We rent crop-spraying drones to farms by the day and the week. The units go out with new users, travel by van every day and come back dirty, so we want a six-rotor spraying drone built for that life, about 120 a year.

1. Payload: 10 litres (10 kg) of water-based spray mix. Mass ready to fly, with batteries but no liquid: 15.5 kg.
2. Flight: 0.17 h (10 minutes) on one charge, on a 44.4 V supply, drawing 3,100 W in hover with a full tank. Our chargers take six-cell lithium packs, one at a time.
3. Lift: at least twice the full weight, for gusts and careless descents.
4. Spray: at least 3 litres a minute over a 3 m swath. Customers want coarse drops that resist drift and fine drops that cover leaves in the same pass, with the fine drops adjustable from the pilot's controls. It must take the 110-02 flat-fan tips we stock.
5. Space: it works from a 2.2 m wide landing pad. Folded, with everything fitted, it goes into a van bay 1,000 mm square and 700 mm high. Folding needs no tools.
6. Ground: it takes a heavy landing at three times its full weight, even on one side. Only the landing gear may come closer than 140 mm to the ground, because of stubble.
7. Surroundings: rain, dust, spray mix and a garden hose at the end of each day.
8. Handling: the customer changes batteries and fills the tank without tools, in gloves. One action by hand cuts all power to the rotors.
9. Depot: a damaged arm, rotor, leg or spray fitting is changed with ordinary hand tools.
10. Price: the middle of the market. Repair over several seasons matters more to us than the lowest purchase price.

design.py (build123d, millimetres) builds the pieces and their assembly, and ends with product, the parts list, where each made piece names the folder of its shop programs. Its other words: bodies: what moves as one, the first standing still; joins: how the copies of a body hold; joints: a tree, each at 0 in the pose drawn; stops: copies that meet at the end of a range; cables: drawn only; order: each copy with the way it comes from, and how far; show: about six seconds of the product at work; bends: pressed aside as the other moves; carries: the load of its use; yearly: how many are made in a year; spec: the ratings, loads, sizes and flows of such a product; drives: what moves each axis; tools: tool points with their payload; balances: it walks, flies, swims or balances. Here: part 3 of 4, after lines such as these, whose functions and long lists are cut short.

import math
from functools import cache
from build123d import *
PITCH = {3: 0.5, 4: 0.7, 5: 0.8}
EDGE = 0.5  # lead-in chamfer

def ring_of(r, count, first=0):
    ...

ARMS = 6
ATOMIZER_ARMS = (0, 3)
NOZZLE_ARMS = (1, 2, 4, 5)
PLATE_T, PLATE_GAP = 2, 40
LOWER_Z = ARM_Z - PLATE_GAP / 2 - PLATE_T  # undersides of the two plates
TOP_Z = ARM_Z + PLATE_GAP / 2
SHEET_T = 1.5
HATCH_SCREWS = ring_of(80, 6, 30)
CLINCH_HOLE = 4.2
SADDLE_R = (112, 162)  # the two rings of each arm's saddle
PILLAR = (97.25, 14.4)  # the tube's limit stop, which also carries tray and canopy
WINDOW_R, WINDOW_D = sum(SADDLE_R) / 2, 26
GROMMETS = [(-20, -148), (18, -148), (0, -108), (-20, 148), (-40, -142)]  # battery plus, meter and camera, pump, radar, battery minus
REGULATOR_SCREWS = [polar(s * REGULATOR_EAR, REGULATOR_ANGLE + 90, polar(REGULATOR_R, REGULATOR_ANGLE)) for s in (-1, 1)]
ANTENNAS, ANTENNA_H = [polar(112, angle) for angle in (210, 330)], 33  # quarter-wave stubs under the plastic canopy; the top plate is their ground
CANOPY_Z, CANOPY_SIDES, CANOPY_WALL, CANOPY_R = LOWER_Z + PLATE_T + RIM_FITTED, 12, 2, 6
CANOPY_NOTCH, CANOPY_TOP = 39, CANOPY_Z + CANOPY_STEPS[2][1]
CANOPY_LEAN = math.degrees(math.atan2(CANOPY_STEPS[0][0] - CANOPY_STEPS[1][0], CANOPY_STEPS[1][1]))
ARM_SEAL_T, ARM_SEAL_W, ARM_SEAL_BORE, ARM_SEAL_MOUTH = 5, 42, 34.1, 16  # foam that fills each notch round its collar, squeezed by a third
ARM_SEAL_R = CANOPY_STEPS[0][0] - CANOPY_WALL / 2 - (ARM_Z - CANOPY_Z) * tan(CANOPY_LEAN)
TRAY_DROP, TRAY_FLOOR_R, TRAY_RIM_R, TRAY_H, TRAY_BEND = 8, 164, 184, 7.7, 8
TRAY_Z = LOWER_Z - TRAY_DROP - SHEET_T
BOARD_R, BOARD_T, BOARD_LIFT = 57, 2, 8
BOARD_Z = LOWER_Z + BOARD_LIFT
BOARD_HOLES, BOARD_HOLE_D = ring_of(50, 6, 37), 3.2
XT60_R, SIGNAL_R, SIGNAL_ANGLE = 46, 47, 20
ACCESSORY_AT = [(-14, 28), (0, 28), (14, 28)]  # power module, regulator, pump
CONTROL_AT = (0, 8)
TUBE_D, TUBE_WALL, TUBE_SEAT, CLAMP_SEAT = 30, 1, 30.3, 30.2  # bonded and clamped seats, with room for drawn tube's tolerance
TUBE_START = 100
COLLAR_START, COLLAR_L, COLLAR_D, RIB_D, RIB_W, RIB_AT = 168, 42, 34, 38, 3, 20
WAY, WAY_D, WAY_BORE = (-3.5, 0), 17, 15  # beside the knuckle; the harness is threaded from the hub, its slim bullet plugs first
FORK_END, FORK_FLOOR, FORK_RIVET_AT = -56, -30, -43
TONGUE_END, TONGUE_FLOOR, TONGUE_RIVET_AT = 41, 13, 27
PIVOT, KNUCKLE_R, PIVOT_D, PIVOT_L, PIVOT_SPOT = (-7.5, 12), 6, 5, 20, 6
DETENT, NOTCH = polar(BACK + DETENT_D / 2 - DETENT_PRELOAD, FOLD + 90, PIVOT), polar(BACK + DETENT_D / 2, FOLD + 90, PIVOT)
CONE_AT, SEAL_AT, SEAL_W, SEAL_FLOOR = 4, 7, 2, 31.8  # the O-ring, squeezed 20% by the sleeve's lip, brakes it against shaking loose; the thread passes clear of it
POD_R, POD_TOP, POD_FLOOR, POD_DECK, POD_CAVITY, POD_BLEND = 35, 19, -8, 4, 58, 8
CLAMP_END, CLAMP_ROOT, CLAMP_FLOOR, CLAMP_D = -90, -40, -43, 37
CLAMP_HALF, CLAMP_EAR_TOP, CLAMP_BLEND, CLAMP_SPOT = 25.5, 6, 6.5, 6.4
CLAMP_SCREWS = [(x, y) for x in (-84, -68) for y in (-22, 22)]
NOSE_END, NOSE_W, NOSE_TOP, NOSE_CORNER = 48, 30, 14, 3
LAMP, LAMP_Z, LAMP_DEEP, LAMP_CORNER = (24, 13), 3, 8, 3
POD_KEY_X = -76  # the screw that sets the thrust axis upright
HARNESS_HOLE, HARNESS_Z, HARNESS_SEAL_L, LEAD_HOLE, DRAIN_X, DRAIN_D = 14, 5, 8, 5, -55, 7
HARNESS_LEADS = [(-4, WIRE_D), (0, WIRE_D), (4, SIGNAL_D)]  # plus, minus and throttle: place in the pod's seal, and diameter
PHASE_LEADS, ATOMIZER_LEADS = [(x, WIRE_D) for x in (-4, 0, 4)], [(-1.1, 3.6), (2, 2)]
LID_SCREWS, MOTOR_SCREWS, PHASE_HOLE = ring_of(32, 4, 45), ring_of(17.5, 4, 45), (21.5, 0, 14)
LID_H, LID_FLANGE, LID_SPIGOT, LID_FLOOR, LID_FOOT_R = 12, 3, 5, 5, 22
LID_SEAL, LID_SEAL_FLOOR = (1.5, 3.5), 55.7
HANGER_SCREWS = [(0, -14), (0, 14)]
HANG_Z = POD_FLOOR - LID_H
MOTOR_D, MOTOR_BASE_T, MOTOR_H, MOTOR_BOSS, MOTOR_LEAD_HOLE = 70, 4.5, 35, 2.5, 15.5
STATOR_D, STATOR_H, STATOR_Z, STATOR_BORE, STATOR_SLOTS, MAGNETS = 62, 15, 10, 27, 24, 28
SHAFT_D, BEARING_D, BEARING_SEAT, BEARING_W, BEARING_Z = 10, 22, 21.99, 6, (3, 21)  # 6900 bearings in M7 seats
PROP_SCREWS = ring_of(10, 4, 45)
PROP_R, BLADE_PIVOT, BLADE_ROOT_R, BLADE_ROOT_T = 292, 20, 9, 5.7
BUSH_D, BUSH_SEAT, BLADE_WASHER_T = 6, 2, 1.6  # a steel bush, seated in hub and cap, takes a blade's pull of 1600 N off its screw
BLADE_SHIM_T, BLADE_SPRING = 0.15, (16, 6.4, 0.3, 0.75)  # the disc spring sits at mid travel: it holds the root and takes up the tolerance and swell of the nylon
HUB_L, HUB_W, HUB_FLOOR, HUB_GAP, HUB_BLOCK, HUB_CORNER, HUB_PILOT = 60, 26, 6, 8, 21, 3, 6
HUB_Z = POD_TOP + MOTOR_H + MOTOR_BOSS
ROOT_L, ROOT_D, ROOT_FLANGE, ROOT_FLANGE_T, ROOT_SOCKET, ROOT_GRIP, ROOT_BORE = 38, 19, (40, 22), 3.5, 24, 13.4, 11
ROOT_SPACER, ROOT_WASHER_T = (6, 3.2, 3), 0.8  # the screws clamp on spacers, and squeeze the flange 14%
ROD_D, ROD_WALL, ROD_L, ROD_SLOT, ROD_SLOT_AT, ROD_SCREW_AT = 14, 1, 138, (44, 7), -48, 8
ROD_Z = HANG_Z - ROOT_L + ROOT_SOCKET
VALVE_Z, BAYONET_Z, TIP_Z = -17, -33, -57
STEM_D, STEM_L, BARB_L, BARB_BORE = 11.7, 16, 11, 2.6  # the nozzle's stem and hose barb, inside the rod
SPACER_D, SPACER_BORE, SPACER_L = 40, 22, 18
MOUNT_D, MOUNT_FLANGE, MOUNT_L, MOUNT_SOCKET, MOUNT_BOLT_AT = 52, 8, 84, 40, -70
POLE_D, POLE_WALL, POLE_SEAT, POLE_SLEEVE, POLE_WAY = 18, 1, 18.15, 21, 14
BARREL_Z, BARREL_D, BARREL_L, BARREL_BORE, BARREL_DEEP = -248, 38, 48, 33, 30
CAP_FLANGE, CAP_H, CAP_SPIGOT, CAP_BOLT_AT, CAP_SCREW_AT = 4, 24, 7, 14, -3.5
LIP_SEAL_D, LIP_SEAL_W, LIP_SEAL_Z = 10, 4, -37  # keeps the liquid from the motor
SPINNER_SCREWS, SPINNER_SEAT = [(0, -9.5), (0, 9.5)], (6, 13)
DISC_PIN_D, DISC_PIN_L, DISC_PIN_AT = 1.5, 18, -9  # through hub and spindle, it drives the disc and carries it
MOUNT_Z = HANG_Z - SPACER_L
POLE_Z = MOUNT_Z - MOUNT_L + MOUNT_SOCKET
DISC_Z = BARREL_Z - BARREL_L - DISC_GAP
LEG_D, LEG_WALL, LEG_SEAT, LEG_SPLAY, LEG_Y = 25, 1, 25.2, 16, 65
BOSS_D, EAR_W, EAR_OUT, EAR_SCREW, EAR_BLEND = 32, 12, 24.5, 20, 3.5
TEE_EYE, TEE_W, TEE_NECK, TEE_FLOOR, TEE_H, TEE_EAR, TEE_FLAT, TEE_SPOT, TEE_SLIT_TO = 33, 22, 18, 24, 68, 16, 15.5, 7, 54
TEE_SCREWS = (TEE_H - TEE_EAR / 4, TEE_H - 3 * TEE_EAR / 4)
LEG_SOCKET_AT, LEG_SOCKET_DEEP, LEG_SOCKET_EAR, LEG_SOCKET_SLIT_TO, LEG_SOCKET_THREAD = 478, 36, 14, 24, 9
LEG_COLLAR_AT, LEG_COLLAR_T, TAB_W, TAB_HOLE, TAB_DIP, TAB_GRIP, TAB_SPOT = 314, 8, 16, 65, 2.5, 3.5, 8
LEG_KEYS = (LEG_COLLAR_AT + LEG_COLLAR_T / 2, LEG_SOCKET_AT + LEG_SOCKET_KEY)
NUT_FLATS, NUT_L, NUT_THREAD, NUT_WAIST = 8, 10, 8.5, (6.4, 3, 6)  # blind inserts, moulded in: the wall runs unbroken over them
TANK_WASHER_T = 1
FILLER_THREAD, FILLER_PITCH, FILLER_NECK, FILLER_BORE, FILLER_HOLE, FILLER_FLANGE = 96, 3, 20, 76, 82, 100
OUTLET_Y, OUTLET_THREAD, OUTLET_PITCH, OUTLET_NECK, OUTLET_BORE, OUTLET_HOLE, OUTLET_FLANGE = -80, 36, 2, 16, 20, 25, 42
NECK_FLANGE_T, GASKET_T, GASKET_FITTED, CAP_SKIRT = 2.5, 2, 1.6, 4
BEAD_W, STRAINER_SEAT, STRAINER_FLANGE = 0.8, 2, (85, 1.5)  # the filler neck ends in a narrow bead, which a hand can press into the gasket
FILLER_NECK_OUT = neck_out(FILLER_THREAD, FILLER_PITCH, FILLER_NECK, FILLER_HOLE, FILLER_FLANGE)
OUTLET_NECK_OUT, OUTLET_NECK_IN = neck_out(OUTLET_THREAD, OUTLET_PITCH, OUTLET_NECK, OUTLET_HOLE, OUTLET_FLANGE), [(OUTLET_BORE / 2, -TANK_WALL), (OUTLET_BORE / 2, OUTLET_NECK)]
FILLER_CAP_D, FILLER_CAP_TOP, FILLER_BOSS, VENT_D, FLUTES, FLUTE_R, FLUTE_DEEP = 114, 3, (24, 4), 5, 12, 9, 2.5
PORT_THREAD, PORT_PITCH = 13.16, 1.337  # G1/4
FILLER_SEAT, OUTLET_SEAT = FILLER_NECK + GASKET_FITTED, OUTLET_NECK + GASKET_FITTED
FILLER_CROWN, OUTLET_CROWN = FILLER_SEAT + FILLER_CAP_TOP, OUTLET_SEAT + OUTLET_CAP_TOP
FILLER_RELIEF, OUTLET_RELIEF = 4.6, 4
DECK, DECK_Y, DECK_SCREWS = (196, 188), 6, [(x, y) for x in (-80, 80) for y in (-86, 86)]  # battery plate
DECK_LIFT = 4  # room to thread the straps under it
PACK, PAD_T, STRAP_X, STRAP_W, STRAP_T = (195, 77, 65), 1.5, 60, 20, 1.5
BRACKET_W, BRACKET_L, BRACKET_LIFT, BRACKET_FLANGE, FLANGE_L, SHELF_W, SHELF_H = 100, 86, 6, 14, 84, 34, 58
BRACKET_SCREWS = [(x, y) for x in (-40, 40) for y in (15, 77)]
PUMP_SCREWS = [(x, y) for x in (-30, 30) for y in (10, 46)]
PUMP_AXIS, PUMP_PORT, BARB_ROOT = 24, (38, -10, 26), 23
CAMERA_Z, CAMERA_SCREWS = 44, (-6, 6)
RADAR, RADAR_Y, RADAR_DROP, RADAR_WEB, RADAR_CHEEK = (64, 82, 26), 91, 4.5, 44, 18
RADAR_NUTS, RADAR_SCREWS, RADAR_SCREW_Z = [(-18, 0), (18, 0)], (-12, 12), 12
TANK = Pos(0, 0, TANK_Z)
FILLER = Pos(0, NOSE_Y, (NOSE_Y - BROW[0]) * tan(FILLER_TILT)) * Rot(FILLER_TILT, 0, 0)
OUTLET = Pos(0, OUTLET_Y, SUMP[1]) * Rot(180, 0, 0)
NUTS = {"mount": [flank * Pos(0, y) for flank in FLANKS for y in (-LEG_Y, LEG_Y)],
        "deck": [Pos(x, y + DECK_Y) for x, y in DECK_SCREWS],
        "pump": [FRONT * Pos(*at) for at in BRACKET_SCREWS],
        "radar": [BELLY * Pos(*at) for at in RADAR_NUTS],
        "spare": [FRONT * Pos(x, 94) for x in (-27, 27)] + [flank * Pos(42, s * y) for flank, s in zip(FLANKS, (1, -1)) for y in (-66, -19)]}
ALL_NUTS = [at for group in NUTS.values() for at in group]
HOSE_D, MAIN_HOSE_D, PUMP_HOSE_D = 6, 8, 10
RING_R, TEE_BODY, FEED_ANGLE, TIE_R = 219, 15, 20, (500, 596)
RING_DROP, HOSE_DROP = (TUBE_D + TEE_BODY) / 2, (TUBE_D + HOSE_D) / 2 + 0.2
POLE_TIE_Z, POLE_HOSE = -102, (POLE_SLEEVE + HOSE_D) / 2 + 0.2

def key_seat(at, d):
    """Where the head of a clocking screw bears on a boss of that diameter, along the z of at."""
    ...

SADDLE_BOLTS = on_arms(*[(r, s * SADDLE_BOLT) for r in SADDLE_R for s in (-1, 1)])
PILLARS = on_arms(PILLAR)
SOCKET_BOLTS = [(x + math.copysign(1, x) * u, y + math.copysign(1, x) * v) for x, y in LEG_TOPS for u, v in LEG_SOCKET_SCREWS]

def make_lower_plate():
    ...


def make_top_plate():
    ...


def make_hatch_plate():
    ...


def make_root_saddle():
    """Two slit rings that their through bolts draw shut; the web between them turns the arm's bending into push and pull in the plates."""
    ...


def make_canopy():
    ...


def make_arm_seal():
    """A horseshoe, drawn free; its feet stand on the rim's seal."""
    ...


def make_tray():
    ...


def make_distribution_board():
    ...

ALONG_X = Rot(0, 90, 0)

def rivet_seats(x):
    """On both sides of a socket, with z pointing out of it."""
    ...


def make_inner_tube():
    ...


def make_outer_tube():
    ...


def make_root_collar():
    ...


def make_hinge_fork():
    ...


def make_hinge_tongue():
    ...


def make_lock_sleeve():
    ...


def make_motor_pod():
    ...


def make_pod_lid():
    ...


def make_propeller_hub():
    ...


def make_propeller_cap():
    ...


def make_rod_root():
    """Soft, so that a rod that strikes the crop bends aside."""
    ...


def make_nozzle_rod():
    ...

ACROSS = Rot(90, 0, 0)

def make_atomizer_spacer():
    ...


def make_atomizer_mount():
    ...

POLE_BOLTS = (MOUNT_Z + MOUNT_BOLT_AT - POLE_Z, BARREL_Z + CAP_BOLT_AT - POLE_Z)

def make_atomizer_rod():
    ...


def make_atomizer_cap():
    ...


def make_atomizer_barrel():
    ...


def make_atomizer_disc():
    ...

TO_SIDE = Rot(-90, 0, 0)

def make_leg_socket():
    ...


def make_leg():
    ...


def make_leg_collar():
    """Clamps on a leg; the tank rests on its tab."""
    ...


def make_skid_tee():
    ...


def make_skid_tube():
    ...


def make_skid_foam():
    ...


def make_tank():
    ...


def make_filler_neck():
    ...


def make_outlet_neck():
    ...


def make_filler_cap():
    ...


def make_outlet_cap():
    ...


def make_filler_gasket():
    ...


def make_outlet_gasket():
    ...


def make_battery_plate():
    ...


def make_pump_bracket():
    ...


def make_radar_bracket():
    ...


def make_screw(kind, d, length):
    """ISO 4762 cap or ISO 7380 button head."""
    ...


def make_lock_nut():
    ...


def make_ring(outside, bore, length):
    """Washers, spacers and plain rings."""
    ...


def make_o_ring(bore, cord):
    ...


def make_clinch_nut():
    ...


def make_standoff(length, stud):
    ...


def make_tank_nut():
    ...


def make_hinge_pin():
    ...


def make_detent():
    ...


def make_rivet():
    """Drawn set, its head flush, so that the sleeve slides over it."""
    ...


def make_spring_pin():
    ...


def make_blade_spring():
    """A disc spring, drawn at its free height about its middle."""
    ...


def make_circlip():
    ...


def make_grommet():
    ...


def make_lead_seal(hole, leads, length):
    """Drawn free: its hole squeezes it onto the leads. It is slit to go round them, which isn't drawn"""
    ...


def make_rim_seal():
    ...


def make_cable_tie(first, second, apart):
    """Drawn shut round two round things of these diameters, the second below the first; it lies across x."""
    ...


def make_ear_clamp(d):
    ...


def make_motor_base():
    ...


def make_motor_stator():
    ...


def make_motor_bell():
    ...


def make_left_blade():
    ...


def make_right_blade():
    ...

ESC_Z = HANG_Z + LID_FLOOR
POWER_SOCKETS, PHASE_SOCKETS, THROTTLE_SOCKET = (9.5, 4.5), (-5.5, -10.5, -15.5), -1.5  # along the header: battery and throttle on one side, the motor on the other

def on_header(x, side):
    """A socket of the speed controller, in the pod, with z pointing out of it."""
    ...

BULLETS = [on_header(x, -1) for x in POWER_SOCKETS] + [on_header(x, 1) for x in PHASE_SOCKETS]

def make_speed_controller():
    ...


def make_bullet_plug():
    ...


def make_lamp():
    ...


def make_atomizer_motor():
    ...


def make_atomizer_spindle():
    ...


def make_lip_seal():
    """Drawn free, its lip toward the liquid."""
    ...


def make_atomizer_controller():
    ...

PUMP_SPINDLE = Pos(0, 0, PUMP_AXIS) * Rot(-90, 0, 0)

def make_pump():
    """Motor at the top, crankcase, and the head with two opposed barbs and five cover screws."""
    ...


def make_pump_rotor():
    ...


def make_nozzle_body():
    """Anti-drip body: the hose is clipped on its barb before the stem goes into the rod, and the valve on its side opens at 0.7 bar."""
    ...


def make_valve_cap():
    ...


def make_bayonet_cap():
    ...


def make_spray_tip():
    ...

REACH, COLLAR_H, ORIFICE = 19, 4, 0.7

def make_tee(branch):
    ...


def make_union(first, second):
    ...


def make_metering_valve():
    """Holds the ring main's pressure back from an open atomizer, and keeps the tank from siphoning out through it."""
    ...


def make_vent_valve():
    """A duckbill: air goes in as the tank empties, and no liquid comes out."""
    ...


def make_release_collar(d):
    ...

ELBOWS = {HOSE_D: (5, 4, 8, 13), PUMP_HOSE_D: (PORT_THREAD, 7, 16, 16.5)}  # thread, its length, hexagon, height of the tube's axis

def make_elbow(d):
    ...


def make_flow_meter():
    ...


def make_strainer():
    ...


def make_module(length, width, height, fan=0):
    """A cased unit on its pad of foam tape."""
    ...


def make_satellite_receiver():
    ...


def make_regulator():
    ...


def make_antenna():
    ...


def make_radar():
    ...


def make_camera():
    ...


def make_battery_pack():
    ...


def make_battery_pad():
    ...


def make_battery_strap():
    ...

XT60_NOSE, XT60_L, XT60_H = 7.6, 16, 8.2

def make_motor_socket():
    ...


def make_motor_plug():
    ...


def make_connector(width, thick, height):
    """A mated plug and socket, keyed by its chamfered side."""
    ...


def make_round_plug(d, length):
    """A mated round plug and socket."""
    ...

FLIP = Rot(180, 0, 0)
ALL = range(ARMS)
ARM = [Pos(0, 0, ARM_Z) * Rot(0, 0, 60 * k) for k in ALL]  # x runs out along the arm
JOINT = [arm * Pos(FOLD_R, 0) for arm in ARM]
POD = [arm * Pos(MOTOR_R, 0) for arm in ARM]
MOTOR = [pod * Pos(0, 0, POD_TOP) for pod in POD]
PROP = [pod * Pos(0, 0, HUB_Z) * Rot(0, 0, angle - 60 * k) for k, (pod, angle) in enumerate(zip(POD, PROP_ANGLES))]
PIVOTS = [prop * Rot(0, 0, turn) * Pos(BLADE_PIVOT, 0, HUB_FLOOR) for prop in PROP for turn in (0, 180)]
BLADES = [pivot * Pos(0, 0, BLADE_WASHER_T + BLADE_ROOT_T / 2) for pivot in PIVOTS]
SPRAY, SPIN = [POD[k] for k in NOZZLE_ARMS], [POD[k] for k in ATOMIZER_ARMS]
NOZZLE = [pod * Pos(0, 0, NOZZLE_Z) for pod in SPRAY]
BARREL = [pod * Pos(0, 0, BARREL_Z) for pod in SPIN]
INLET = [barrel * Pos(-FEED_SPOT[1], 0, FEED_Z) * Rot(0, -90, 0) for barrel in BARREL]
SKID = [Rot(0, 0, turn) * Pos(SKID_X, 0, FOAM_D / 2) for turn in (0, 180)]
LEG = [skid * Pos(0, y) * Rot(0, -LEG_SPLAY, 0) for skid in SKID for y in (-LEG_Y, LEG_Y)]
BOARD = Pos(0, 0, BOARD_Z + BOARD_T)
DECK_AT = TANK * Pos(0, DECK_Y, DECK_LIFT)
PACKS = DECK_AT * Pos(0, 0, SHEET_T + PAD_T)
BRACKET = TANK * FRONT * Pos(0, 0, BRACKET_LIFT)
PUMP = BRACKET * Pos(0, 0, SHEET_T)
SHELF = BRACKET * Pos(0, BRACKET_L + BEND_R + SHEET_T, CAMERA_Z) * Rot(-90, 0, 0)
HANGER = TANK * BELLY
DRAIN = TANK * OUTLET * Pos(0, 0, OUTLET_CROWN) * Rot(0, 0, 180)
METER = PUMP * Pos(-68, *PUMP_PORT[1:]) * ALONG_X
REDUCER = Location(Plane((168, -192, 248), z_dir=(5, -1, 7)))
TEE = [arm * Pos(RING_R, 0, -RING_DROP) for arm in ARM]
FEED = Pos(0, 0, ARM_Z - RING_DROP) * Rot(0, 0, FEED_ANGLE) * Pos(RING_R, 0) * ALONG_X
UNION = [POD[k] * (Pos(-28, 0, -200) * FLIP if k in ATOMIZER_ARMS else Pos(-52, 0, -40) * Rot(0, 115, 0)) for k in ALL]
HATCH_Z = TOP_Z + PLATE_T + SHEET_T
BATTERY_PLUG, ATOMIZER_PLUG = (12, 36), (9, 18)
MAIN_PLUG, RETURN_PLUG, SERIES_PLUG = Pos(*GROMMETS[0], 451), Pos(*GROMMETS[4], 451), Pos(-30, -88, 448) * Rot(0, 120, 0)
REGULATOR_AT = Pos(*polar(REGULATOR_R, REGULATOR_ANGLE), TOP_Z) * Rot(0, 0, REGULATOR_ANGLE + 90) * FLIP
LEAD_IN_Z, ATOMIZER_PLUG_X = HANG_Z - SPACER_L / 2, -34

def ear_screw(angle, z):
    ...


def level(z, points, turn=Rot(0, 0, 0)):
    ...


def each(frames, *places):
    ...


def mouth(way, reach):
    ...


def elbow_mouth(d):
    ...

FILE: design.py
AT = {
    "Lower plate": [Pos(0, 0, LOWER_Z)], "Top plate": [Pos(0, 0, TOP_Z)], "Hatch plate": [Pos(0, 0, TOP_Z + PLATE_T)],
    "Canopy": [Pos(0, 0, CANOPY_Z)], "Tray": [Pos(0, 0, TRAY_Z)], "Distribution board": [Pos(0, 0, BOARD_Z)],
    "Root saddle": each(ARM, Pos(WINDOW_R, 0)),
    "Saddle bolt": level(TOP_Z + PLATE_T, SADDLE_BOLTS), "Saddle nut": level(LOWER_Z, SADDLE_BOLTS, FLIP),
    "Retaining screw": level(TOP_Z + PLATE_T, ring_of(SADDLE_R[0], ARMS)),
    "Limit pillar": each(ARM, Pos(*PILLAR, -PLATE_GAP / 2)), "Tray standoff": level(LOWER_Z, PILLARS, FLIP), "Canopy standoff": level(TOP_Z + PLATE_T, PILLARS),
    "Tray screw": level(TRAY_Z, PILLARS, FLIP),
    "Canopy washer": level(CANOPY_TOP, PILLARS), "Canopy screw": level(CANOPY_TOP + 0.8, PILLARS),
    "Hatch nut": level(TOP_Z, HATCH_SCREWS, FLIP), "Hatch screw": level(HATCH_Z, HATCH_SCREWS),
    "Board standoff": level(LOWER_Z, BOARD_HOLES), "Board screw": level(BOARD_Z + BOARD_T, BOARD_HOLES), "Grommet": level(LOWER_Z, GROMMETS),
    "Motor socket": [BOARD * Rot(0, 0, 60 * k) * Pos(XT60_R, 0) for k in ALL], "Motor plug": [BOARD * Rot(0, 0, 60 * k) * Pos(XT60_R + XT60_NOSE, 0) for k in ALL],
    "Signal connector": [BOARD * Rot(0, 0, 60 * k + SIGNAL_ANGLE) * Pos(SIGNAL_R, 0) * Rot(0, 0, 90) for k in ALL],
    "Accessory connector": [BOARD * Pos(*at) * Rot(0, 0, 180) for at in ACCESSORY_AT], "Control connector": [BOARD * Pos(*CONTROL_AT)],
    "Flight controller": [Pos(0, 0, HATCH_Z)], "Power module": [Pos(0, -50, HATCH_Z)], "Bus hub": [Pos(0, 50, HATCH_Z)],
    "Radio": [Pos(0, -114, TOP_Z + PLATE_T)], "Satellite receiver": [Pos(0, 122, TOP_Z + PLATE_T)], "Antenna": level(TOP_Z + PLATE_T, ANTENNAS),
    "Regulator": [REGULATOR_AT], "Regulator nut": level(TOP_Z + PLATE_T, REGULATOR_SCREWS), "Regulator screw": level(TOP_Z - PLATE_T, REGULATOR_SCREWS, FLIP),
    "Rim seal": [Pos(0, 0, LOWER_Z + PLATE_T)], "Arm seal": each(ARM, Pos(ARM_SEAL_R, 0) * Rot(0, -CANOPY_LEAN, 0) * Location(Plane.YZ) * Pos(0, 0, -ARM_SEAL_T / 2)),
    "Inner tube": each(ARM, Pos(TUBE_START, 0)), "Root collar": each(ARM, Pos(COLLAR_START, 0)), "Outer tube": each(JOINT, Pos(TONGUE_FLOOR, 0)),
    "Hinge fork": JOINT, "Hinge tongue": JOINT, "Lock sleeve": JOINT, "Hinge pin": each(JOINT, Pos(*PIVOT, -PIVOT_L / 2)),
    "Fork rivet": each(JOINT, *rivet_seats(FORK_RIVET_AT)), "Tongue rivet": each(JOINT, *rivet_seats(TONGUE_RIVET_AT)), "Fold detent": each(JOINT, Pos(*DETENT)),
    "Sleeve seal": each(JOINT, Pos(SEAL_AT + SEAL_W / 2, 0) * ALONG_X),
    "Fork bush": each(JOINT, Pos(FORK_FLOOR, *WAY) * ALONG_X), "Tongue bush": each(JOINT, Pos(EDGE, *WAY) * ALONG_X),
    "Harness seal": each(POD, Pos(CLAMP_FLOOR + 1.5, 0, HARNESS_Z) * ALONG_X), "Phase seal": each(POD, Pos(*PHASE_HOLE[:2], POD_TOP - POD_DECK) * Rot(0, 0, -90)),
    "Motor pod": POD, "Pod lid": each(POD, Pos(0, 0, POD_FLOOR)), "Lid seal": each(POD, Pos(0, 0, POD_FLOOR + sum(LID_SEAL) / 2)),
    "Pod clamp screw": each(POD, *level(CLAMP_EAR_TOP, CLAMP_SCREWS)), "Lid screw": each(POD, *level(POD_FLOOR - LID_FLANGE, LID_SCREWS, FLIP)),
    "Pod key screw": each(POD, key_seat(Pos(POD_KEY_X, 0), CLAMP_D)),
    "Speed controller": each(POD, Pos(0, 0, ESC_Z)), "Bullet plug": each(POD, *BULLETS), "Throttle connector": each(POD, on_header(THROTTLE_SOCKET, -1)),
    **{name: each([POD[k] for k in arms], Pos(NOSE_END - LAMP_DEEP, 0, LAMP_Z)) for name, arms in (("Side lamp", (0, 3)), ("Tail lamp", (1, 2)), ("Nose lamp", (4, 5)))},
    "Motor base": MOTOR, "Motor stator": each(MOTOR, Pos(0, 0, STATOR_Z)), "Motor bell": each(PROP, Pos(0, 0, POD_TOP - HUB_Z)),
    "Bearing outer ring": each(MOTOR, *[Pos(0, 0, z) for z in BEARING_Z]), "Bearing inner ring": each(MOTOR, *[Pos(0, 0, z) for z in BEARING_Z]),
    "Circlip": each(MOTOR, Pos(0, 0, BEARING_Z[0] - 1)), "Motor screw": each(POD, *level(POD_TOP - POD_DECK, MOTOR_SCREWS, FLIP)),
    "Propeller hub": PROP, "Propeller cap": each(PROP, Pos(0, 0, HUB_FLOOR + HUB_GAP)), "Propeller screw": each(PROP, *level(HUB_FLOOR + HUB_GAP + PLATE_T, PROP_SCREWS)),
    "Blade bush": each(PIVOTS, Pos(0, 0, -BUSH_SEAT)), "Blade bolt": each(PIVOTS, Pos(0, 0, HUB_GAP + PLATE_T)), "Blade washer": PIVOTS,
    "Blade shim": each(PIVOTS, Pos(0, 0, BLADE_WASHER_T + BLADE_ROOT_T)), "Blade spring": each(PIVOTS, Pos(0, 0, (BLADE_WASHER_T + BLADE_ROOT_T + BLADE_SHIM_T + HUB_GAP) / 2)),
    "Left blade": [at for n, at in enumerate(BLADES) if n // 2 % 2 == 0], "Right blade": [at for n, at in enumerate(BLADES) if n // 2 % 2],
    "Rod root": each(SPRAY, Pos(0, 0, HANG_Z)), "Nozzle rod": each(SPRAY, Pos(0, 0, ROD_Z)), "Rod clip": each(SPRAY, Pos(0, 0, HANG_Z - ROOT_L + 1)),
    **{name: each(SPRAY, *level(HANG_Z - drop, HANGER_SCREWS, FLIP)) for name, drop in (("Root spacer", 0), ("Root washer", ROOT_SPACER[2]), ("Root screw", ROOT_SPACER[2] + ROOT_WASHER_T))},
    "Nozzle body": NOZZLE, "Valve cap": each(NOZZLE, Pos(27, 0, VALVE_Z) * ALONG_X), "Bayonet cap": each(NOZZLE, Pos(0, 0, BAYONET_Z)), "Nozzle clip": each(NOZZLE, Pos(0, 0, STEM_L)),
    "Spray tip": [at * Pos(0, 0, TIP_Z) * Rot(0, 0, -60 * k) for at, k in zip(NOZZLE, NOZZLE_ARMS)],  # every fan spreads across the track
    "Nozzle screw": each(NOZZLE, Pos(-ROD_D / 2, 0, ROD_SCREW_AT) * Rot(0, -90, 0)),
    "Lead sleeve": each(SPIN, Pos(DRAIN_X, 0, -CLAMP_D / 2 - 1)), "Spacer sleeve": each(SPIN, Pos(-SPACER_D / 2 - 1, 0, LEAD_IN_Z) * ALONG_X),
    "Atomizer plug": each(SPIN, Pos(ATOMIZER_PLUG_X, 0, LEAD_IN_Z) * ALONG_X),
    "Atomizer spacer": each(SPIN, Pos(0, 0, HANG_Z)), "Atomizer controller": each(SPIN, Pos(0, 0, HANG_Z)), "Atomizer mount": each(SPIN, Pos(0, 0, MOUNT_Z)),
    "Mount screw": each(SPIN, *level(MOUNT_Z - MOUNT_FLANGE, HANGER_SCREWS, FLIP)), "Atomizer rod": each(SPIN, Pos(0, 0, POLE_Z)),
    "Rod bolt": each(SPIN, *[Pos(0, -POLE_SLEEVE / 2, POLE_Z + z) * ACROSS for z in POLE_BOLTS]), "Rod nut": each(SPIN, *[Pos(0, POLE_SLEEVE / 2, POLE_Z + z) * Rot(-90, 0, 0) for z in POLE_BOLTS]),
    "Atomizer cap": BARREL, "Atomizer barrel": BARREL, "Barrel screw": each(BARREL, *[Pos(0, s * BARREL_D / 2, CAP_SCREW_AT) * Rot(-90 * s, 0, 0) for s in (-1, 1)]),
    "Atomizer motor": each(BARREL, Pos(0, 0, -BARREL_DEEP)), "Atomizer spindle": each(BARREL, Pos(0, 0, -BARREL_DEEP)),
    "Atomizer motor screw": each(BARREL, *level(SPINNER_SEAT[1] - BARREL_L, SPINNER_SCREWS, FLIP)),
    "Atomizer disc": each(SPIN, Pos(0, 0, DISC_Z)), "Disc pin": each(SPIN, Pos(0, 0, DISC_Z + DISC_PIN_AT) * ALONG_X), "Spindle seal": each(BARREL, Pos(0, 0, LIP_SEAL_Z)),
    "Inlet elbow": INLET, "Inlet collar": each(INLET, elbow_mouth(HOSE_D)),
    "Leg": each(LEG, Pos(0, 0, TEE_FLOOR)), "Leg socket": each(LEG, Pos(0, 0, LEG_SOCKET_AT)), "Leg collar": each(LEG, Pos(0, 0, LEG_COLLAR_AT)), "Skid tee": LEG,
    "Socket pillar": level(LOWER_Z + PLATE_T, SOCKET_BOLTS), "Socket screw": level(TOP_Z + PLATE_T, SOCKET_BOLTS),
    "Leg clamp screw": each(LEG, ear_screw(0, LEG_SOCKET_AT + LEG_SOCKET_EAR / 2), ear_screw(0, LEG_COLLAR_AT + LEG_COLLAR_T / 2), *[ear_screw(angle, z) for angle in (90, 270) for z in TEE_SCREWS]),
    "Leg key screw": each(LEG, *[key_seat(Pos(0, 0, z) * TO_SIDE, BOSS_D) for z in LEG_KEYS]),
    "Skid tube": each(SKID, Rot(0, -LEG_SPLAY, 0)), "Skid foam": each(SKID, *[Rot(90 * s, 0, 0) * Pos(0, 0, LEG_Y + TEE_W / 2) for s in (-1, 1)]),
    "Skid bolt": each(LEG, Pos(TEE_FLAT, 0) * ALONG_X), "Skid nut": each(LEG, Pos(-TEE_FLAT, 0) * Rot(0, -90, 0)),
    "Tank": [TANK], "Tank nut": each([TANK], *ALL_NUTS), "Tank screw": each([TANK * at for at in NUTS["mount"]], Pos(0, 0, TANK_WASHER_T + TAB_GRIP)),
    "Tank washer": each([TANK], *NUTS["mount"]), "Vent valve": [TANK * FILLER * Pos(0, 0, FILLER_CROWN + FILLER_BOSS[1])],

    "Filler neck": [TANK * FILLER], "Outlet neck": [TANK * OUTLET],
    "Filler cap": [TANK * FILLER], "Filler gasket": [TANK * FILLER * Pos(0, 0, FILLER_NECK)], "Strainer": [TANK * FILLER * Pos(0, 0, FILLER_NECK - STRAINER_SEAT)],
    "Outlet cap": [TANK * OUTLET], "Outlet gasket": [TANK * OUTLET * Pos(0, 0, OUTLET_NECK)], "Outlet elbow": [DRAIN], "Outlet collar": [DRAIN * elbow_mouth(PUMP_HOSE_D)],
    "Battery plate": [DECK_AT], "Plate spacer": each([TANK], *NUTS["deck"]), "Plate screw": each([DECK_AT], *level(SHEET_T, DECK_SCREWS)),
    "Battery pack": [PACKS * Rot(0, 0, turn) * Pos(0, PACK[1] / 2) for turn in (180, 0)], **dict.fromkeys(("Battery pad", "Battery strap"), [PACKS * Pos(s * STRAP_X, 0) for s in (-1, 1)]),
    "Main plug": [MAIN_PLUG], "Return plug": [RETURN_PLUG], "Series plug": [SERIES_PLUG],
    "Pump bracket": [BRACKET], "Bracket spacer": each([TANK], *NUTS["pump"]), "Bracket screw": each([PUMP], *level(0, BRACKET_SCREWS)),
    "Pump nut": each([BRACKET], *level(0, PUMP_SCREWS, FLIP)), "Pump screw": each([PUMP], *level(4, PUMP_SCREWS)), "Pump": [PUMP], "Pump rotor": [PUMP * PUMP_SPINDLE],
    "Hose clip": [PUMP * Pos(s * BARB_ROOT, *PUMP_PORT[1:]) * Rot(0, 90 * s, 0) * Rot(0, 0, -90) for s in (-1, 1)],
    "Camera": [SHELF], "Camera screw": each([SHELF], *level(-SHEET_T, [(x, 0) for x in CAMERA_SCREWS], FLIP)),
    "Radar bracket": [HANGER], "Hanger screw": each([HANGER], *level(SHEET_T, RADAR_NUTS)), "Radar": [HANGER * Pos(0, 0, RADAR_DROP)],
    "Radar screw": [HANGER * Pos(s * (RADAR[0] / 2 + SHEET_T), y, RADAR_SCREW_Z) * Rot(0, 90 * s, 0) for s in (-1, 1) for y in RADAR_SCREWS],
    "Flow meter": [METER], "Meter collar": [METER * mouth((0, 0, s), REACH - 3) for s in (-1, 1)],
    "Reducer": [REDUCER], "Reducer collar": [REDUCER * mouth((0, 0, -1), REACH - 3)], "Hose union": [UNION[k] for k in NOZZLE_ARMS], "Metering valve": [UNION[k] for k in ATOMIZER_ARMS],
    "Branch tee": TEE, "Ring collar": each(TEE, mouth((0, -1, 0), REACH), mouth((0, 1, 0), REACH)), "Branch collar": each(TEE, mouth((1, 0, 0), REACH)),
    "Feed tee": [FEED], "Feed collar": each([FEED], *[mouth(way, REACH) for way in ((0, -1, 0), (0, 1, 0), (1, 0, 0))]),
    "Tee tie": each(ARM, Pos(RING_R + 13, 0)), "Hose tie": each(ARM, *[Pos(r, 0) for r in TIE_R]), "Rod tie": each(SPIN, Pos(0, 0, POLE_TIE_Z) * ALONG_X),
}
# Through bolts have nylon-insert nuts; every screw in a tapped metal hole is set with medium threadlocker
SCREWS = {"Saddle bolt": "ISO4762 M3x50", "Retaining screw": "ISO7380 M3x10", "Tray screw": "ISO7380 M3x6", "Canopy screw": "ISO7380 M3x8", "Hatch screw": "ISO7380 M3x6", "Board screw": "ISO7380 M3x6",
          "Pod clamp screw": "ISO4762 M3x14", "Lid screw": "ISO7380 M3x8", "Motor screw": "ISO7380 M4x8", "Propeller screw": "ISO4762 M3x20", "Root screw": "ISO7380 M3x8", "Nozzle screw": "ISO7380 M3x4",
          "Mount screw": "ISO4762 M3x30", "Rod bolt": "ISO7380 M3x30", "Barrel screw": "ISO7380 M3x10", "Atomizer motor screw": "ISO4762 M3x8", "Socket screw": "ISO4762 M4x50",
          "Leg clamp screw": "ISO4762 M3x12", "Skid bolt": "ISO4762 M3x40", "Tank screw": "ISO4762 M4x12", "Plate screw": "ISO7380 M4x12", "Hanger screw": "ISO7380 M4x8", "Bracket screw": "ISO7380 M4x14", "Pump screw": "ISO7380 M3x8",
          "Camera screw": "ISO7380 M3x6", "Radar screw": "ISO7380 M3x6", "Blade bolt": "ISO7380 M4x16", "Regulator screw": "ISO7380 M3x6", "Pod key screw": "ISO7380 M3x5", "Leg key screw": "ISO7380 M3x5"}

if __name__ == "__main__":
    def screw(name):
        kind, size = SCREWS[name].split(" M")
        return make_screw(kind, *map(int, size.split("x")))

    def copies(name, piece):
        return [at * piece for at in AT[name]]

    lock_nut, clinch_nut, lamp = make_lock_nut(), make_clinch_nut(), make_lamp()
    rivet, battery_plug = make_rivet(), make_round_plug(*BATTERY_PLUG)
    small_collar, ring_collar, large_collar = (make_release_collar(d) for d in (HOSE_D, MAIN_HOSE_D, PUMP_HOSE_D))
    assembly = Compound(children=[
        *copies("Lower plate", make_lower_plate()),  # Lower plate
        *copies("Top plate", make_top_plate()),  # Top plate
        *copies("Hatch plate", make_hatch_plate()),  # Hatch plate
        *copies("Root saddle", make_root_saddle()),  # Root saddle
        *copies("Canopy", make_canopy()),  # Canopy
        *copies("Tray", make_tray()),  # Tray
        *copies("Arm seal", make_arm_seal()),  # Arm seal
        *copies("Distribution board", make_distribution_board()),  # Distribution board
        *copies("Inner tube", make_inner_tube()),  # Inner tube
        *copies("Root collar", make_root_collar()),  # Root collar
        *copies("Hinge fork", make_hinge_fork()),  # Hinge fork
        *copies("Hinge tongue", make_hinge_tongue()),  # Hinge tongue
        *copies("Lock sleeve", make_lock_sleeve()),  # Lock sleeve
        *copies("Outer tube", make_outer_tube()),  # Outer tube
        *copies("Motor pod", make_motor_pod()),  # Motor pod
        *copies("Pod lid", make_pod_lid()),  # Pod lid
        *copies("Propeller hub", make_propeller_hub()),  # Propeller hub
        *copies("Propeller cap", make_propeller_cap()),  # Propeller cap
        *copies("Rod root", make_rod_root()),  # Rod root
        *copies("Nozzle rod", make_nozzle_rod()),  # Nozzle rod
        *copies("Atomizer spacer", make_atomizer_spacer()),  # Atomizer spacer
        *copies("Atomizer mount", make_atomizer_mount()),  # Atomizer mount
        *copies("Atomizer rod", make_atomizer_rod()),  # Atomizer rod
        *copies("Atomizer cap", make_atomizer_cap()),  # Atomizer cap
        *copies("Atomizer barrel", make_atomizer_barrel()),  # Atomizer barrel
        *copies("Atomizer disc", make_atomizer_disc()),  # Atomizer disc
        *copies("Leg socket", make_leg_socket()),  # Leg socket
        *copies("Leg", make_leg()),  # Leg
        *copies("Leg collar", make_leg_collar()),  # Leg collar
        *copies("Skid tee", make_skid_tee()),  # Skid tee
        *copies("Skid tube", make_skid_tube()),  # Skid tube
        *copies("Skid foam", make_skid_foam()),  # Skid foam
        *copies("Tank", make_tank()),  # Tank
        *copies("Filler neck", make_filler_neck()),  # Filler neck
        *copies("Outlet neck", make_outlet_neck()),  # Outlet neck
        *copies("Filler cap", make_filler_cap()),  # Filler cap
        *copies("Filler gasket", make_filler_gasket()),  # Filler gasket
        *copies("Outlet cap", make_outlet_cap()),  # Outlet cap
        *copies("Outlet gasket", make_outlet_gasket()),  # Outlet gasket
        *copies("Battery plate", make_battery_plate()),  # Battery plate
        *copies("Pump bracket", make_pump_bracket()),  # Pump bracket
        *copies("Radar bracket", make_radar_bracket()),  # Radar bracket
        *copies("Motor base", make_motor_base()),  # Motor base
        *copies("Motor stator", make_motor_stator()),  # Motor stator
        *copies("Motor bell", make_motor_bell()),  # Motor bell
        *copies("Circlip", make_circlip()),  # Circlip
        *copies("Left blade", make_left_blade()),  # Left blade
        *copies("Right blade", make_right_blade()),  # Right blade
        *copies("Speed controller", make_speed_controller()),  # Speed controller
        *copies("Atomizer motor", make_atomizer_motor()),  # Atomizer motor
        *copies("Atomizer spindle", make_atomizer_spindle()),  # Atomizer spindle
        *copies("Atomizer controller", make_atomizer_controller()),  # Atomizer controller
        *copies("Pump", make_pump()),  # Pump
        *copies("Pump rotor", make_pump_rotor()),  # Pump rotor
        *copies("Nozzle body", make_nozzle_body()),  # Nozzle body
        *copies("Valve cap", make_valve_cap()),  # Valve cap
        *copies("Bayonet cap", make_bayonet_cap()),  # Bayonet cap
        *copies("Spray tip", make_spray_tip()),  # Spray tip
        *copies("Flow meter", make_flow_meter()),  # Flow meter
        *copies("Strainer", make_strainer()),  # Strainer
        *copies("Satellite receiver", make_satellite_receiver()),  # Satellite receiver
        *copies("Regulator", make_regulator()),  # Regulator
        *copies("Antenna", make_antenna()),  # Antenna
        *copies("Radar", make_radar()),  # Radar
        *copies("Camera", make_camera()),  # Camera
        *copies("Battery pack", make_battery_pack()),  # Battery pack
        *copies("Battery pad", make_battery_pad()),  # Battery pad
        *copies("Battery strap", make_battery_strap()),  # Battery strap
        *copies("Motor socket", make_motor_socket()),  # Motor socket
        *copies("Motor plug", make_motor_plug()),  # Motor plug
        *copies("Series plug", battery_plug),  # Series plug
        *copies("Return plug", battery_plug),  # Return plug
        *copies("Atomizer plug", make_round_plug(*ATOMIZER_PLUG)),  # Atomizer plug
        *copies("Bullet plug", make_bullet_plug()),  # Bullet plug
        *copies("Hinge pin", make_hinge_pin()),  # Hinge pin
        *copies("Fold detent", make_detent()),  # Fold detent
        *copies("Tank nut", make_tank_nut()),  # Tank nut
        *copies("Grommet", make_grommet()),  # Grommet
        *copies("Rod clip", make_ear_clamp(ROOT_D - 0.6)),  # Rod clip
        *copies("Hose clip", make_ear_clamp(PUMP_HOSE_D)),  # Hose clip
        *copies("Nozzle clip", make_ear_clamp(HOSE_D)),  # Nozzle clip
        *copies("Harness seal", make_lead_seal(HARNESS_HOLE, HARNESS_LEADS, HARNESS_SEAL_L)),  # Harness seal
        *copies("Rim seal", make_rim_seal()),  # Rim seal
        *copies("Spindle seal", make_lip_seal()),  # Spindle seal
        *copies("Vent valve", make_vent_valve()),  # Vent valve
        *copies("Metering valve", make_metering_valve()),  # Metering valve
        *copies("Bearing outer ring", make_ring(BEARING_D, 14.6, BEARING_W)),  # Bearing outer ring
        *copies("Bearing inner ring", make_ring(13.8, SHAFT_D, BEARING_W)),  # Bearing inner ring
        *copies("Side lamp", lamp),  # Side lamp
        *copies("Tail lamp", lamp),  # Tail lamp
        *copies("Nose lamp", lamp),  # Nose lamp
        *copies("Flight controller", make_module(73, 45, 17)),  # Flight controller
        *copies("Power module", make_module(53, 30, 14)),  # Power module
        *copies("Bus hub", make_module(60, 34, 16)),  # Bus hub
        *copies("Radio", make_module(58, 42, 14, fan=25)),  # Radio
        *copies("Signal connector", make_connector(6, 4.6, 8)),  # Signal connector
        *copies("Accessory connector", make_connector(10.2, 5.2, 18)),  # Accessory connector
        *copies("Control connector", make_connector(18, 4.6, 8)),  # Control connector
        *copies("Main plug", battery_plug),  # Main plug
        *copies("Throttle connector", make_connector(6, 4.6, 7)),  # Throttle connector
        *copies("Branch tee", make_tee(HOSE_D)),  # Branch tee
        *copies("Feed tee", make_tee(MAIN_HOSE_D)),  # Feed tee
        *copies("Reducer", make_union(PUMP_HOSE_D, MAIN_HOSE_D)),  # Reducer
        *copies("Hose union", make_union(HOSE_D, HOSE_D)),  # Hose union
        *copies("Inlet elbow", make_elbow(HOSE_D)),  # Inlet elbow
        *copies("Outlet elbow", make_elbow(PUMP_HOSE_D)),  # Outlet elbow
        *copies("Ring collar", ring_collar),  # Ring collar
        *copies("Feed collar", ring_collar),  # Feed collar
        *copies("Branch collar", small_collar),  # Branch collar
        *copies("Inlet collar", small_collar),  # Inlet collar
        *copies("Outlet collar", large_collar),  # Outlet collar
        *copies("Meter collar", large_collar),  # Meter collar
        *copies("Reducer collar", large_collar),  # Reducer collar
        *copies("Tee tie", make_cable_tie(TUBE_D, HOSE_D + 7, RING_DROP)),  # Tee tie
        *copies("Hose tie", make_cable_tie(TUBE_D, HOSE_D + 0.4, HOSE_DROP)),  # Hose tie
        *copies("Rod tie", make_cable_tie(POLE_SLEEVE, HOSE_D + 0.4, POLE_HOSE)),  # Rod tie
        *copies("Sleeve seal", make_o_ring(SEAL_FLOOR, 1.5)),  # Sleeve seal
        *copies("Lid seal", make_o_ring(LID_SEAL_FLOOR, 1.5)),  # Lid seal
        *copies("Fork rivet", rivet),  # Fork rivet
        *copies("Tongue rivet", rivet),  # Tongue rivet
        *copies("Disc pin", make_spring_pin()),  # Disc pin
        *copies("Limit pillar", make_standoff(PLATE_GAP, stud=False)),  # Limit pillar
        *copies("Tray standoff", make_standoff(TRAY_DROP, stud=True)),  # Tray standoff
        *copies("Canopy standoff", make_standoff(40, stud=True)),  # Canopy standoff
        *copies("Board standoff", make_ring(CLINCH_HOLE, 3, BOARD_LIFT)),  # Board standoff
        *copies("Blade bush", make_ring(BUSH_D - 0.05, 4.2, BUSH_SEAT + HUB_GAP + PLATE_T)),  # Blade bush
        *copies("Blade washer", make_ring(18, 6.4, BLADE_WASHER_T)),  # Blade washer
        *copies("Blade shim", make_ring(2 * BLADE_ROOT_R, 6.2, BLADE_SHIM_T)),  # Blade shim
        *copies("Blade spring", make_blade_spring()),  # Blade spring
        *copies("Root spacer", make_ring(*ROOT_SPACER)),  # Root spacer
        *copies("Root washer", make_ring(9, 3.2, ROOT_WASHER_T)),  # Root washer
        *copies("Tank washer", make_ring(20, 4.3, TANK_WASHER_T)),  # Tank washer
        *copies("Socket pillar", make_ring(8, 4.3, PLATE_GAP)),  # Socket pillar
        *copies("Canopy washer", make_ring(8, 3, 1)),  # Canopy washer
        *copies("Lead sleeve", make_lead_seal(DRAIN_D, ATOMIZER_LEADS, 6)),  # Lead sleeve
        *copies("Spacer sleeve", make_lead_seal(DRAIN_D, ATOMIZER_LEADS, 10.5)),  # Spacer sleeve
        *copies("Phase seal", make_lead_seal(PHASE_HOLE[2], PHASE_LEADS, POD_DECK + MOTOR_BASE_T)),  # Phase seal
        *copies("Fork bush", make_ring(WAY_D + 0.2, WAY_BORE, -FORK_FLOOR - EDGE)),  # Fork bush
        *copies("Tongue bush", make_ring(WAY_D + 0.2, WAY_BORE, TONGUE_FLOOR - EDGE)),  # Tongue bush
        *copies("Bracket spacer", make_ring(8, 4.3, BRACKET_LIFT)),  # Bracket spacer
        *copies("Plate spacer", make_ring(8, 4.3, DECK_LIFT)),  # Plate spacer
        *copies("Saddle nut", lock_nut),  # Saddle nut
        *copies("Rod nut", lock_nut),  # Rod nut
        *copies("Skid nut", lock_nut),  # Skid nut
        *copies("Hatch nut", clinch_nut),  # Hatch nut
        *copies("Pump nut", clinch_nut),  # Pump nut
        *copies("Regulator nut", clinch_nut),  # Regulator nut
        *copies("Regulator screw", screw("Regulator screw")),  # Regulator screw
        *copies("Pod key screw", screw("Pod key screw")),  # Pod key screw
        *copies("Leg key screw", screw("Leg key screw")),  # Leg key screw
        *copies("Saddle bolt", screw("Saddle bolt")),  # Saddle bolt
        *copies("Retaining screw", screw("Retaining screw")),  # Retaining screw
        *copies("Tray screw", screw("Tray screw")),  # Tray screw
        *copies("Canopy screw", screw("Canopy screw")),  # Canopy screw
        *copies("Hatch screw", screw("Hatch screw")),  # Hatch screw
        *copies("Board screw", screw("Board screw")),  # Board screw
        *copies("Pod clamp screw", screw("Pod clamp screw")),  # Pod clamp screw
        *copies("Lid screw", screw("Lid screw")),  # Lid screw
        *copies("Motor screw", screw("Motor screw")),  # Motor screw
        *copies("Propeller screw", screw("Propeller screw")),  # Propeller screw
        *copies("Root screw", screw("Root screw")),  # Root screw
        *copies("Nozzle screw", screw("Nozzle screw")),  # Nozzle screw
        *copies("Mount screw", screw("Mount screw")),  # Mount screw
        *copies("Rod bolt", screw("Rod bolt")),  # Rod bolt
        *copies("Barrel screw", screw("Barrel screw")),  # Barrel screw
        *copies("Atomizer motor screw", screw("Atomizer motor screw")),  # Atomizer motor screw
        *copies("Socket screw", screw("Socket screw")),  # Socket screw
        *copies("Leg clamp screw", screw("Leg clamp screw")),  # Leg clamp screw
        *copies("Skid bolt", screw("Skid bolt")),  # Skid bolt
        *copies("Tank screw", screw("Tank screw")),  # Tank screw
        *copies("Plate screw", screw("Plate screw")),  # Plate screw
        *copies("Hanger screw", screw("Hanger screw")),  # Hanger screw
        *copies("Bracket screw", screw("Bracket screw")),  # Bracket screw
        *copies("Pump screw", screw("Pump screw")),  # Pump screw
        *copies("Camera screw", screw("Camera screw")),  # Camera screw
        *copies("Radar screw", screw("Radar screw")),  # Radar screw
        *copies("Blade bolt", screw("Blade bolt")),  # Blade bolt
    ])


# ================================================================ the product
def spot(at, *point):
    return [round(v, 3) for v in (at * Pos(*point or (0, 0, 0))).position]


def way(at, *direction):
    return [round(v, 5) for v in ((at * Pos(*direction)).position - at.position).normalized()]


def of(name, k=None, among=ARMS):
    """The copies of a piece: all of them, or the k-th of so many equal shares."""
    names = [f"{name}-{n + 1}" for n in range(len(AT[name]))]
    share = len(names) // among
    return names if k is None else names[k * share:(k + 1) * share]


def one(name, k=0):
    return f"{name}-{k + 1}"


def place(copy):
    name, _, number = copy.rpartition("-")
    return AT[name][int(number) - 1]


def thread(male, d, pitch, start, end):
    return {"male": male, "d": d, "pitch": pitch, "from": list(start), "to": list(end)}


def taps(d, points, z0, z1):
    return [thread(False, d, PITCH[d], (*at, z0), (*at, z1)) for at in points]


def made(name, material, finish, **more):
    return {name: {"folder": name.lower().replace(" ", "_"), "material": material, "finish": finish, **more}}


def bought(name, sold_as, material, finish, grams, **more):
    return {name: {"bought": sold_as, "material": material, "finish": finish, "grams": grams, **more}}


ALLOY, STRONG_ALLOY, SHEET, ACETAL, RUBBER, SILICONE = "aluminium 6061-T6", "aluminium 7075-T6", "aluminium 5052-H32", "acetal (POM)", "rubber EPDM", "silicone"
BLACK, SILVER, MILKY = "black anodised", "aluminium", "#ece6da plastic"
CONTACTS = "brass contacts in PA6"
NOZZLE_UNIT = "anti-drip nozzle with bayonet cap and flat fan tip 110-02, 0.76 L/min at 2.76 bar, barb for 6 x 4 hose"
PUMP_UNIT = "diaphragm pump with brushless motor and controller, 48 V 60 W, 5 L/min, 3.5 bar"
SPINNER_UNIT = "brushless motor 2822, 900 KV, 12 V 40 W, face mount, stainless shaft 4 with cross hole"
MOTOR_UNIT = "brushless outrunner motor 6215, 180 KV, 48 V 2200 W"
FITTINGS = {"Branch tee": ("push-in reducing tee 8-6-8", "Ring collar", "Branch collar"), "Feed tee": ("push-in tee 8", "Feed collar"), "Reducer": ("push-in reducer 10-8", "Reducer collar"),
            "Hose union": ("push-in union 6",), "Flow meter": ("turbine flow meter 5 V, 0.5 to 8 L/min, push-in 10", "Meter collar"),
            "Inlet elbow": ("push-in elbow M5, 6 mm tube", "Inlet collar"), "Outlet elbow": ("push-in elbow G1/4, 10 mm tube", "Outlet collar")}

PIECES = {}
for entry in (
    *[made(name, ALLOY, BLACK) for name in ("Lower plate", "Top plate", "Hatch plate", "Root saddle", "Motor pod", "Pod lid", "Propeller hub", "Propeller cap",
                                            "Nozzle rod", "Atomizer rod", "Atomizer barrel", "Skid tube", "Battery plate")],
    *[made(name, STRONG_ALLOY, BLACK) for name in ("Inner tube", "Outer tube", "Leg")],
    *[made(name, ALLOY, SILVER) for name in ("Root collar", "Hinge fork", "Lock sleeve", "Atomizer spacer", "Leg socket", "Leg collar", "Skid tee")],
    *[made(name, ACETAL, "black plastic") for name in ("Atomizer mount", "Atomizer cap", "Atomizer disc")],
    *[made(name, SHEET, BLACK) for name in ("Pump bracket", "Radar bracket")],
    *[made(name, RUBBER, "black rubber") for name in ("Filler gasket", "Outlet gasket")],
    made("Hinge tongue", STRONG_ALLOY, SILVER), made("Rod root", SILICONE, "black rubber"),
    made("Canopy", "ASA", "#e8381c plastic"), made("Tray", "ASA", "black plastic"), *[made(name, "foam", "black foam") for name in ("Skid foam", "Arm seal")], made("Distribution board", "FR4", "black plastic"),
    made("Tank", "HDPE", MILKY),
    made("Filler neck", "HDPE", MILKY, threads=[thread(True, FILLER_THREAD, FILLER_PITCH, (0, 0, FILLER_NECK_OUT[-3][1]), (0, 0, FILLER_NECK_OUT[-2][1]))]),
    made("Outlet neck", "HDPE", MILKY, threads=[thread(True, OUTLET_THREAD, OUTLET_PITCH, (0, 0, OUTLET_NECK_OUT[-3][1]), (0, 0, OUTLET_NECK_OUT[-2][1]))]),
    made("Filler cap", "HDPE", "black plastic", threads=[thread(False, FILLER_THREAD, FILLER_PITCH, (0, 0, CAP_SKIRT), (0, 0, FILLER_SEAT - FILLER_RELIEF))]),
    made("Outlet cap", ACETAL, "black plastic", threads=[thread(False, OUTLET_THREAD, OUTLET_PITCH, (0, 0, CAP_SKIRT), (0, 0, OUTLET_SEAT - OUTLET_RELIEF))]),
    bought("Motor base", MOTOR_UNIT, "aluminium", BLACK, 45, threads=taps(4, MOTOR_SCREWS, 0, MOTOR_BASE_T)),
    bought("Motor stator", MOTOR_UNIT, "copper on silicon steel", "copper", 165),
    bought("Motor bell", MOTOR_UNIT, "aluminium and steel", BLACK, 110, threads=taps(3, PROP_SCREWS, MOTOR_H + MOTOR_BOSS, MOTOR_H + MOTOR_BOSS - 6)),
    bought("Circlip", "shaft circlip DIN 471 10 x 1, groove 9.6 x 1.1", "spring steel", "blackened steel", 0.4, flexible=True),
    *[bought(f"{hand} blade", f"folding propeller blade 23 x 8.8 inch, {turn}", "carbon-filled nylon", "black plastic", 32) for hand, turn in (("Left", "CCW"), ("Right", "CW"))],
    bought("Blade bush", "turned spacer sleeve 4.2 x 6 x 12", "stainless steel", "steel", 1.3), bought("Blade washer", "plastic washer M6, 6.4 x 18 x 1.6, wide, nylon", "PA6", "black plastic", 0.4),
    bought("Blade spring", "disc spring 16 x 6.4 x 0.3, 0.75 high, 46 N at 0.55", "stainless spring steel", "steel", 0.4, flexible=True),
    bought("Blade shim", "shim washer 6.2 x 18 x 0.15", "stainless steel A2", "steel", 0.3),
    bought("Speed controller", "potted field-oriented speed controller 12S 80 A, battery current limited to 45 A, with bullet sockets", "aluminium", "grey anodised", 55),
    *[bought(f"{name} lamp", f"potted navigation LED module 5 V 1 W, {colour}", "polycarbonate", f"{tint} plastic", 4) for name, colour, tint in (("Side", "blue", "#6f78ff"), ("Tail", "green", "#1d7a45"), ("Nose", "red", "#e0343c"))],
    bought("Atomizer motor", SPINNER_UNIT, "aluminium and steel", "grey anodised", 28, threads=taps(3, SPINNER_SCREWS, 0, 4)), bought("Atomizer spindle", SPINNER_UNIT, "stainless steel", "steel", 14),
    bought("Atomizer controller", "potted brushless speed controller 12 V 10 A, with throttle input", "epoxy", "black plastic", 7),
    bought("Pump", PUMP_UNIT, "PA6-GF30", "black plastic", 298), bought("Pump rotor", PUMP_UNIT, "steel", "steel", 90),
    bought("Nozzle body", NOZZLE_UNIT, "acetal, with a brass insert for its screw", "black plastic", 24, threads=[thread(False, 3, PITCH[3], (-STEM_D / 2, 0, ROD_SCREW_AT), (-2.7, 0, ROD_SCREW_AT))]),
    bought("Valve cap", NOZZLE_UNIT, "acetal", "#c22a30 plastic", 3), bought("Bayonet cap", NOZZLE_UNIT, "acetal", "#f0c818 plastic", 9), bought("Spray tip", NOZZLE_UNIT, "acetal", "dark grey plastic", 2),
    *[bought(name, FITTINGS[name][0], "PBT", "black plastic", grams) for name, grams in (("Branch tee", 7), ("Feed tee", 7), ("Reducer", 7), ("Hose union", 4), ("Flow meter", 24))],
    *[bought(name, FITTINGS[name][0], "PBT", "black plastic", grams, threads=[thread(True, ELBOWS[d][0], pitch, (0, 0, 0), (0, 0, -ELBOWS[d][1]))])
      for name, d, pitch, grams in (("Inlet elbow", HOSE_D, PITCH[5], 7), ("Outlet elbow", PUMP_HOSE_D, PORT_PITCH, 22))],
    *[bought(collar, sold_as, "acetal", "#2a6db5 plastic", 0.5) for sold_as, *collars in FITTINGS.values() for collar in collars],
    bought("Metering valve", "push-in check valve 6, opens at 0.7 bar, with a 0.7 mm orifice plate, 0.3 L/min at 2.76 bar", "acetal", "black plastic", 6),
    bought("Vent valve", "duckbill vent valve for a 5 mm hole, opens at 5 mbar", SILICONE, "black rubber", 0.3),
    bought("Strainer", "filler strainer basket 75 mm, 50 mesh", "PP", "white plastic", 13),
    bought("Flight controller", "flight controller for sprayers 5 V 2 W, with inertial sensors and barometer", "aluminium", "dark grey anodised", 87),
    bought("Power module", "power module 12S to 5 V 3 A, with fuse", "aluminium", BLACK, 41), bought("Bus hub", "CAN bus hub 5 V, 6 ports", "ABS", "black plastic", 35),
    bought("Radio", "radio and video link 2.4 GHz, 5 V 4 W, with fan and two antenna sockets", "aluminium", BLACK, 60), bought("Satellite receiver", "satellite receiver with compass, 5 V", "ABS", "dark grey plastic", 36),
    bought("Regulator", "potted step-down regulator 15-60 V to 12 V 15 A, with fuse", "aluminium", BLACK, 78), bought("Antenna", "stub antenna 2.4 GHz, quarter wave, with coaxial lead and plug", "ABS", "black plastic", 4),
    bought("Radar", "height radar 24 GHz, 5 V 1.5 W", "PC", "black plastic", 90,
           threads=[thread(False, 3, PITCH[3], (s * RADAR[0] / 2, y, RADAR_SCREW_Z - RADAR_DROP), (s * (RADAR[0] / 2 - 6), y, RADAR_SCREW_Z - RADAR_DROP)) for s in (-1, 1) for y in RADAR_SCREWS]),
    bought("Camera", "pilot's camera 5 V 1 W, sealed", "PC", "black plastic", 15, threads=taps(3, [(x, 0) for x in CAMERA_SCREWS], 0, 6)),
    bought("Battery pack", "lithium polymer battery 6S 22.2 V 16 Ah 25C, 400 A, with balance socket, thermistor and a protection board that cuts off charging only", "lithium polymer", "#2b303a plastic", 1975),
    bought("Battery pad", "self-adhesive anti-slip rubber strip 20 x 150 x 1.5", RUBBER, "black rubber", 5),
    bought("Battery strap", "hook-and-loop battery strap 20 x 600 with buckle", "fabric", "black fabric", 10, flexible=True),
    *[bought(name, f"{kind} plug and socket, 8 mm, one pole, 150 A continuous, 300 A for 30 s", CONTACTS, finish, 20)
      for name, kind, finish in (("Main plug", "anti-spark bullet", "#e0a020 plastic"), ("Series plug", "bullet", "#c0202c plastic"), ("Return plug", "bullet", "black plastic"))],
    bought("Bullet plug", "sleeved bullet plug 3.5 mm, 60 A", "brass", "brass", 0.9), bought("Throttle connector", "header with plug JST PH, 2 pins", CONTACTS, "white plastic", 0.3),
    bought("Atomizer plug", "sealed cable plug and socket, 4 pins, 8 A, IP67", CONTACTS, "black plastic", 3),
    bought("Motor socket", "board socket XT60PW-F, 60 A", CONTACTS, "#f0c020 plastic", 4), bought("Motor plug", "cable plug XT60-M, 60 A", CONTACTS, "#f0c020 plastic", 4),
    bought("Accessory connector", "board socket with plug XT30U, 15 A", CONTACTS, "#f0c020 plastic", 2), bought("Signal connector", "board header with plug JST PH, 2 pins", CONTACTS, "white plastic", 0.3),
    bought("Control connector", "board header with plug JST PH, 8 pins", CONTACTS, "white plastic", 1),
    bought("Tank nut", "blind hexagon insert M4 for rotational moulding, 8 across flats, 10 long", "brass", "brass", 3.2, threads=taps(4, [(0, 0)], 0, -NUT_THREAD)),
    bought("Grommet", "rubber grommet for a 12 mm hole, 12 x 8, 2 mm panel", "rubber", "black rubber", 0.9, flexible=True),
    bought("Rim seal", "self-adhesive closed-cell EPDM foam strip 6 x 3, 1180 long", "foam", "black foam", 3),
    bought("Spindle seal", "rotary shaft seal 4 x 10 x 4, FKM", "rubber FKM", "black rubber", 0.4), bought("Fold detent", "polyurethane round cord 6 mm, 95 Shore A, 22 long", "TPU rubber", "#d9a441 rubber", 0.7),
    *[bought(name, sold_as, RUBBER, "black rubber", grams) for name, sold_as, grams in (
        ("Lead sleeve", "split rubber cable seal for a 7 mm hole, 6 long, bores 3.6 and 2, as a grommet", 0.25), ("Spacer sleeve", "split rubber cable seal for a 7 mm hole, 10.5 long, bores 3.6 and 2, as a grommet", 0.45),
        ("Phase seal", "split rubber cable seal for a 14 mm hole, three bores 3.5, as a grommet", 1.4),
        ("Harness seal", "split rubber cable seal for a 14 mm hole, bores 3.5, 3.5 and 2.4, as a grommet", 1.3),
        ("Fork bush", "rubber cable bush for a 17 mm hole, bore 15, 29.5 long", 1.9), ("Tongue bush", "rubber cable bush for a 17 mm hole, bore 15, 12.5 long", 0.8))],
    *[bought(name, f"ear clamp {d} mm", "stainless steel", "blackened steel", grams, flexible=True) for name, d, grams in (("Rod clip", 20, 1.5), ("Hose clip", 12, 1), ("Nozzle clip", 7, 0.5))],
    *[bought(name, "cable tie 3.6 x 200, nylon, 180 N", "PA66", "white plastic", 0.7, flexible=True) for name in ("Tee tie", "Hose tie", "Rod tie")],
    bought("Disc pin", "slotted spring pin ISO 8752 1.5 x 18", "stainless spring steel", "steel", 0.15, flexible=True),
    bought("Hinge pin", "hardened dowel pin 5 m6 x 20, steel, ISO 8734", "hardened steel, 60 HRC", "ground steel", 3.08),
    *[bought(name, "blind rivet 3.2 x 6, countersunk, closed end, aluminium, grip 1.5 to 3.5", "aluminium AlMg3.5", "aluminium", 0.3, set=True) for name in ("Fork rivet", "Tongue rivet")],
    bought("Limit pillar", "hexagon standoff M3 x 40, female-female", "aluminium", SILVER, 2.6, threads=taps(3, [(0, 0)], 0, 6) + taps(3, [(0, 0)], PLATE_GAP, PLATE_GAP - 6)),
    *[bought(name, f"male-female hexagon standoff M3 x {length} + 6", "aluminium", SILVER, grams, threads=[thread(True, 3, PITCH[3], (0, 0, 0), (0, 0, -6)), *taps(3, [(0, 0)], length, length - 6)])
      for name, length, grams in (("Tray standoff", TRAY_DROP, 0.6), ("Canopy standoff", 40, 2.8))],
    bought("Canopy washer", "sealing washer M3, EPDM, 3 x 8 x 1", RUBBER, "black rubber", 0.05),
    *[bought(name, f"aluminium round spacer {size}", "aluminium", SILVER, grams) for name, size, grams in (
        ("Bracket spacer", "M4 x 6, plain, outside 8", 0.6), ("Plate spacer", "M4 x 4, plain, outside 8", 0.4), ("Socket pillar", "M4 x 40, plain, outside 8", 3.9), ("Root spacer", "M3 x 3, plain, outside 6", 0.2))],
    bought("Root washer", "large washer ISO7093 M3, 9 x 0.8", "stainless steel A2", "blackened steel", 0.35), bought("Tank washer", "penny washer M4, 4.3 x 20 x 1", "stainless steel A2", "steel", 2.4),
    {name: {"bought": size, "material": "stainless steel A2", "finish": "blackened steel"} for name, size in {**SCREWS, **dict.fromkeys(("Saddle nut", "Rod nut", "Skid nut"), "ISO10511 M3")}.items()},
    {name: {"bought": size} for name, size in {**dict.fromkeys(("Hatch nut", "Pump nut", "Regulator nut"), "CLINCH M3"), "Board standoff": "STANDOFF M3x8",
                                               "Sleeve seal": "ORING 31.5x1.5", "Lid seal": "ORING 55.5x1.5", "Bearing outer ring": "BEARING 6900", "Bearing inner ring": "BEARING 6900"}.items()},
):
    PIECES.update(entry)


# ---------------------------------------------------------------- bodies, joints and joins
def blades(k):
    return of("Right blade" if k % 2 else "Left blade", k // 2, 3)


def lamp_of(k):
    return ("Side lamp-1", "Tail lamp-1", "Tail lamp-2", "Side lamp-2", "Nose lamp-1", "Nose lamp-2")[k]
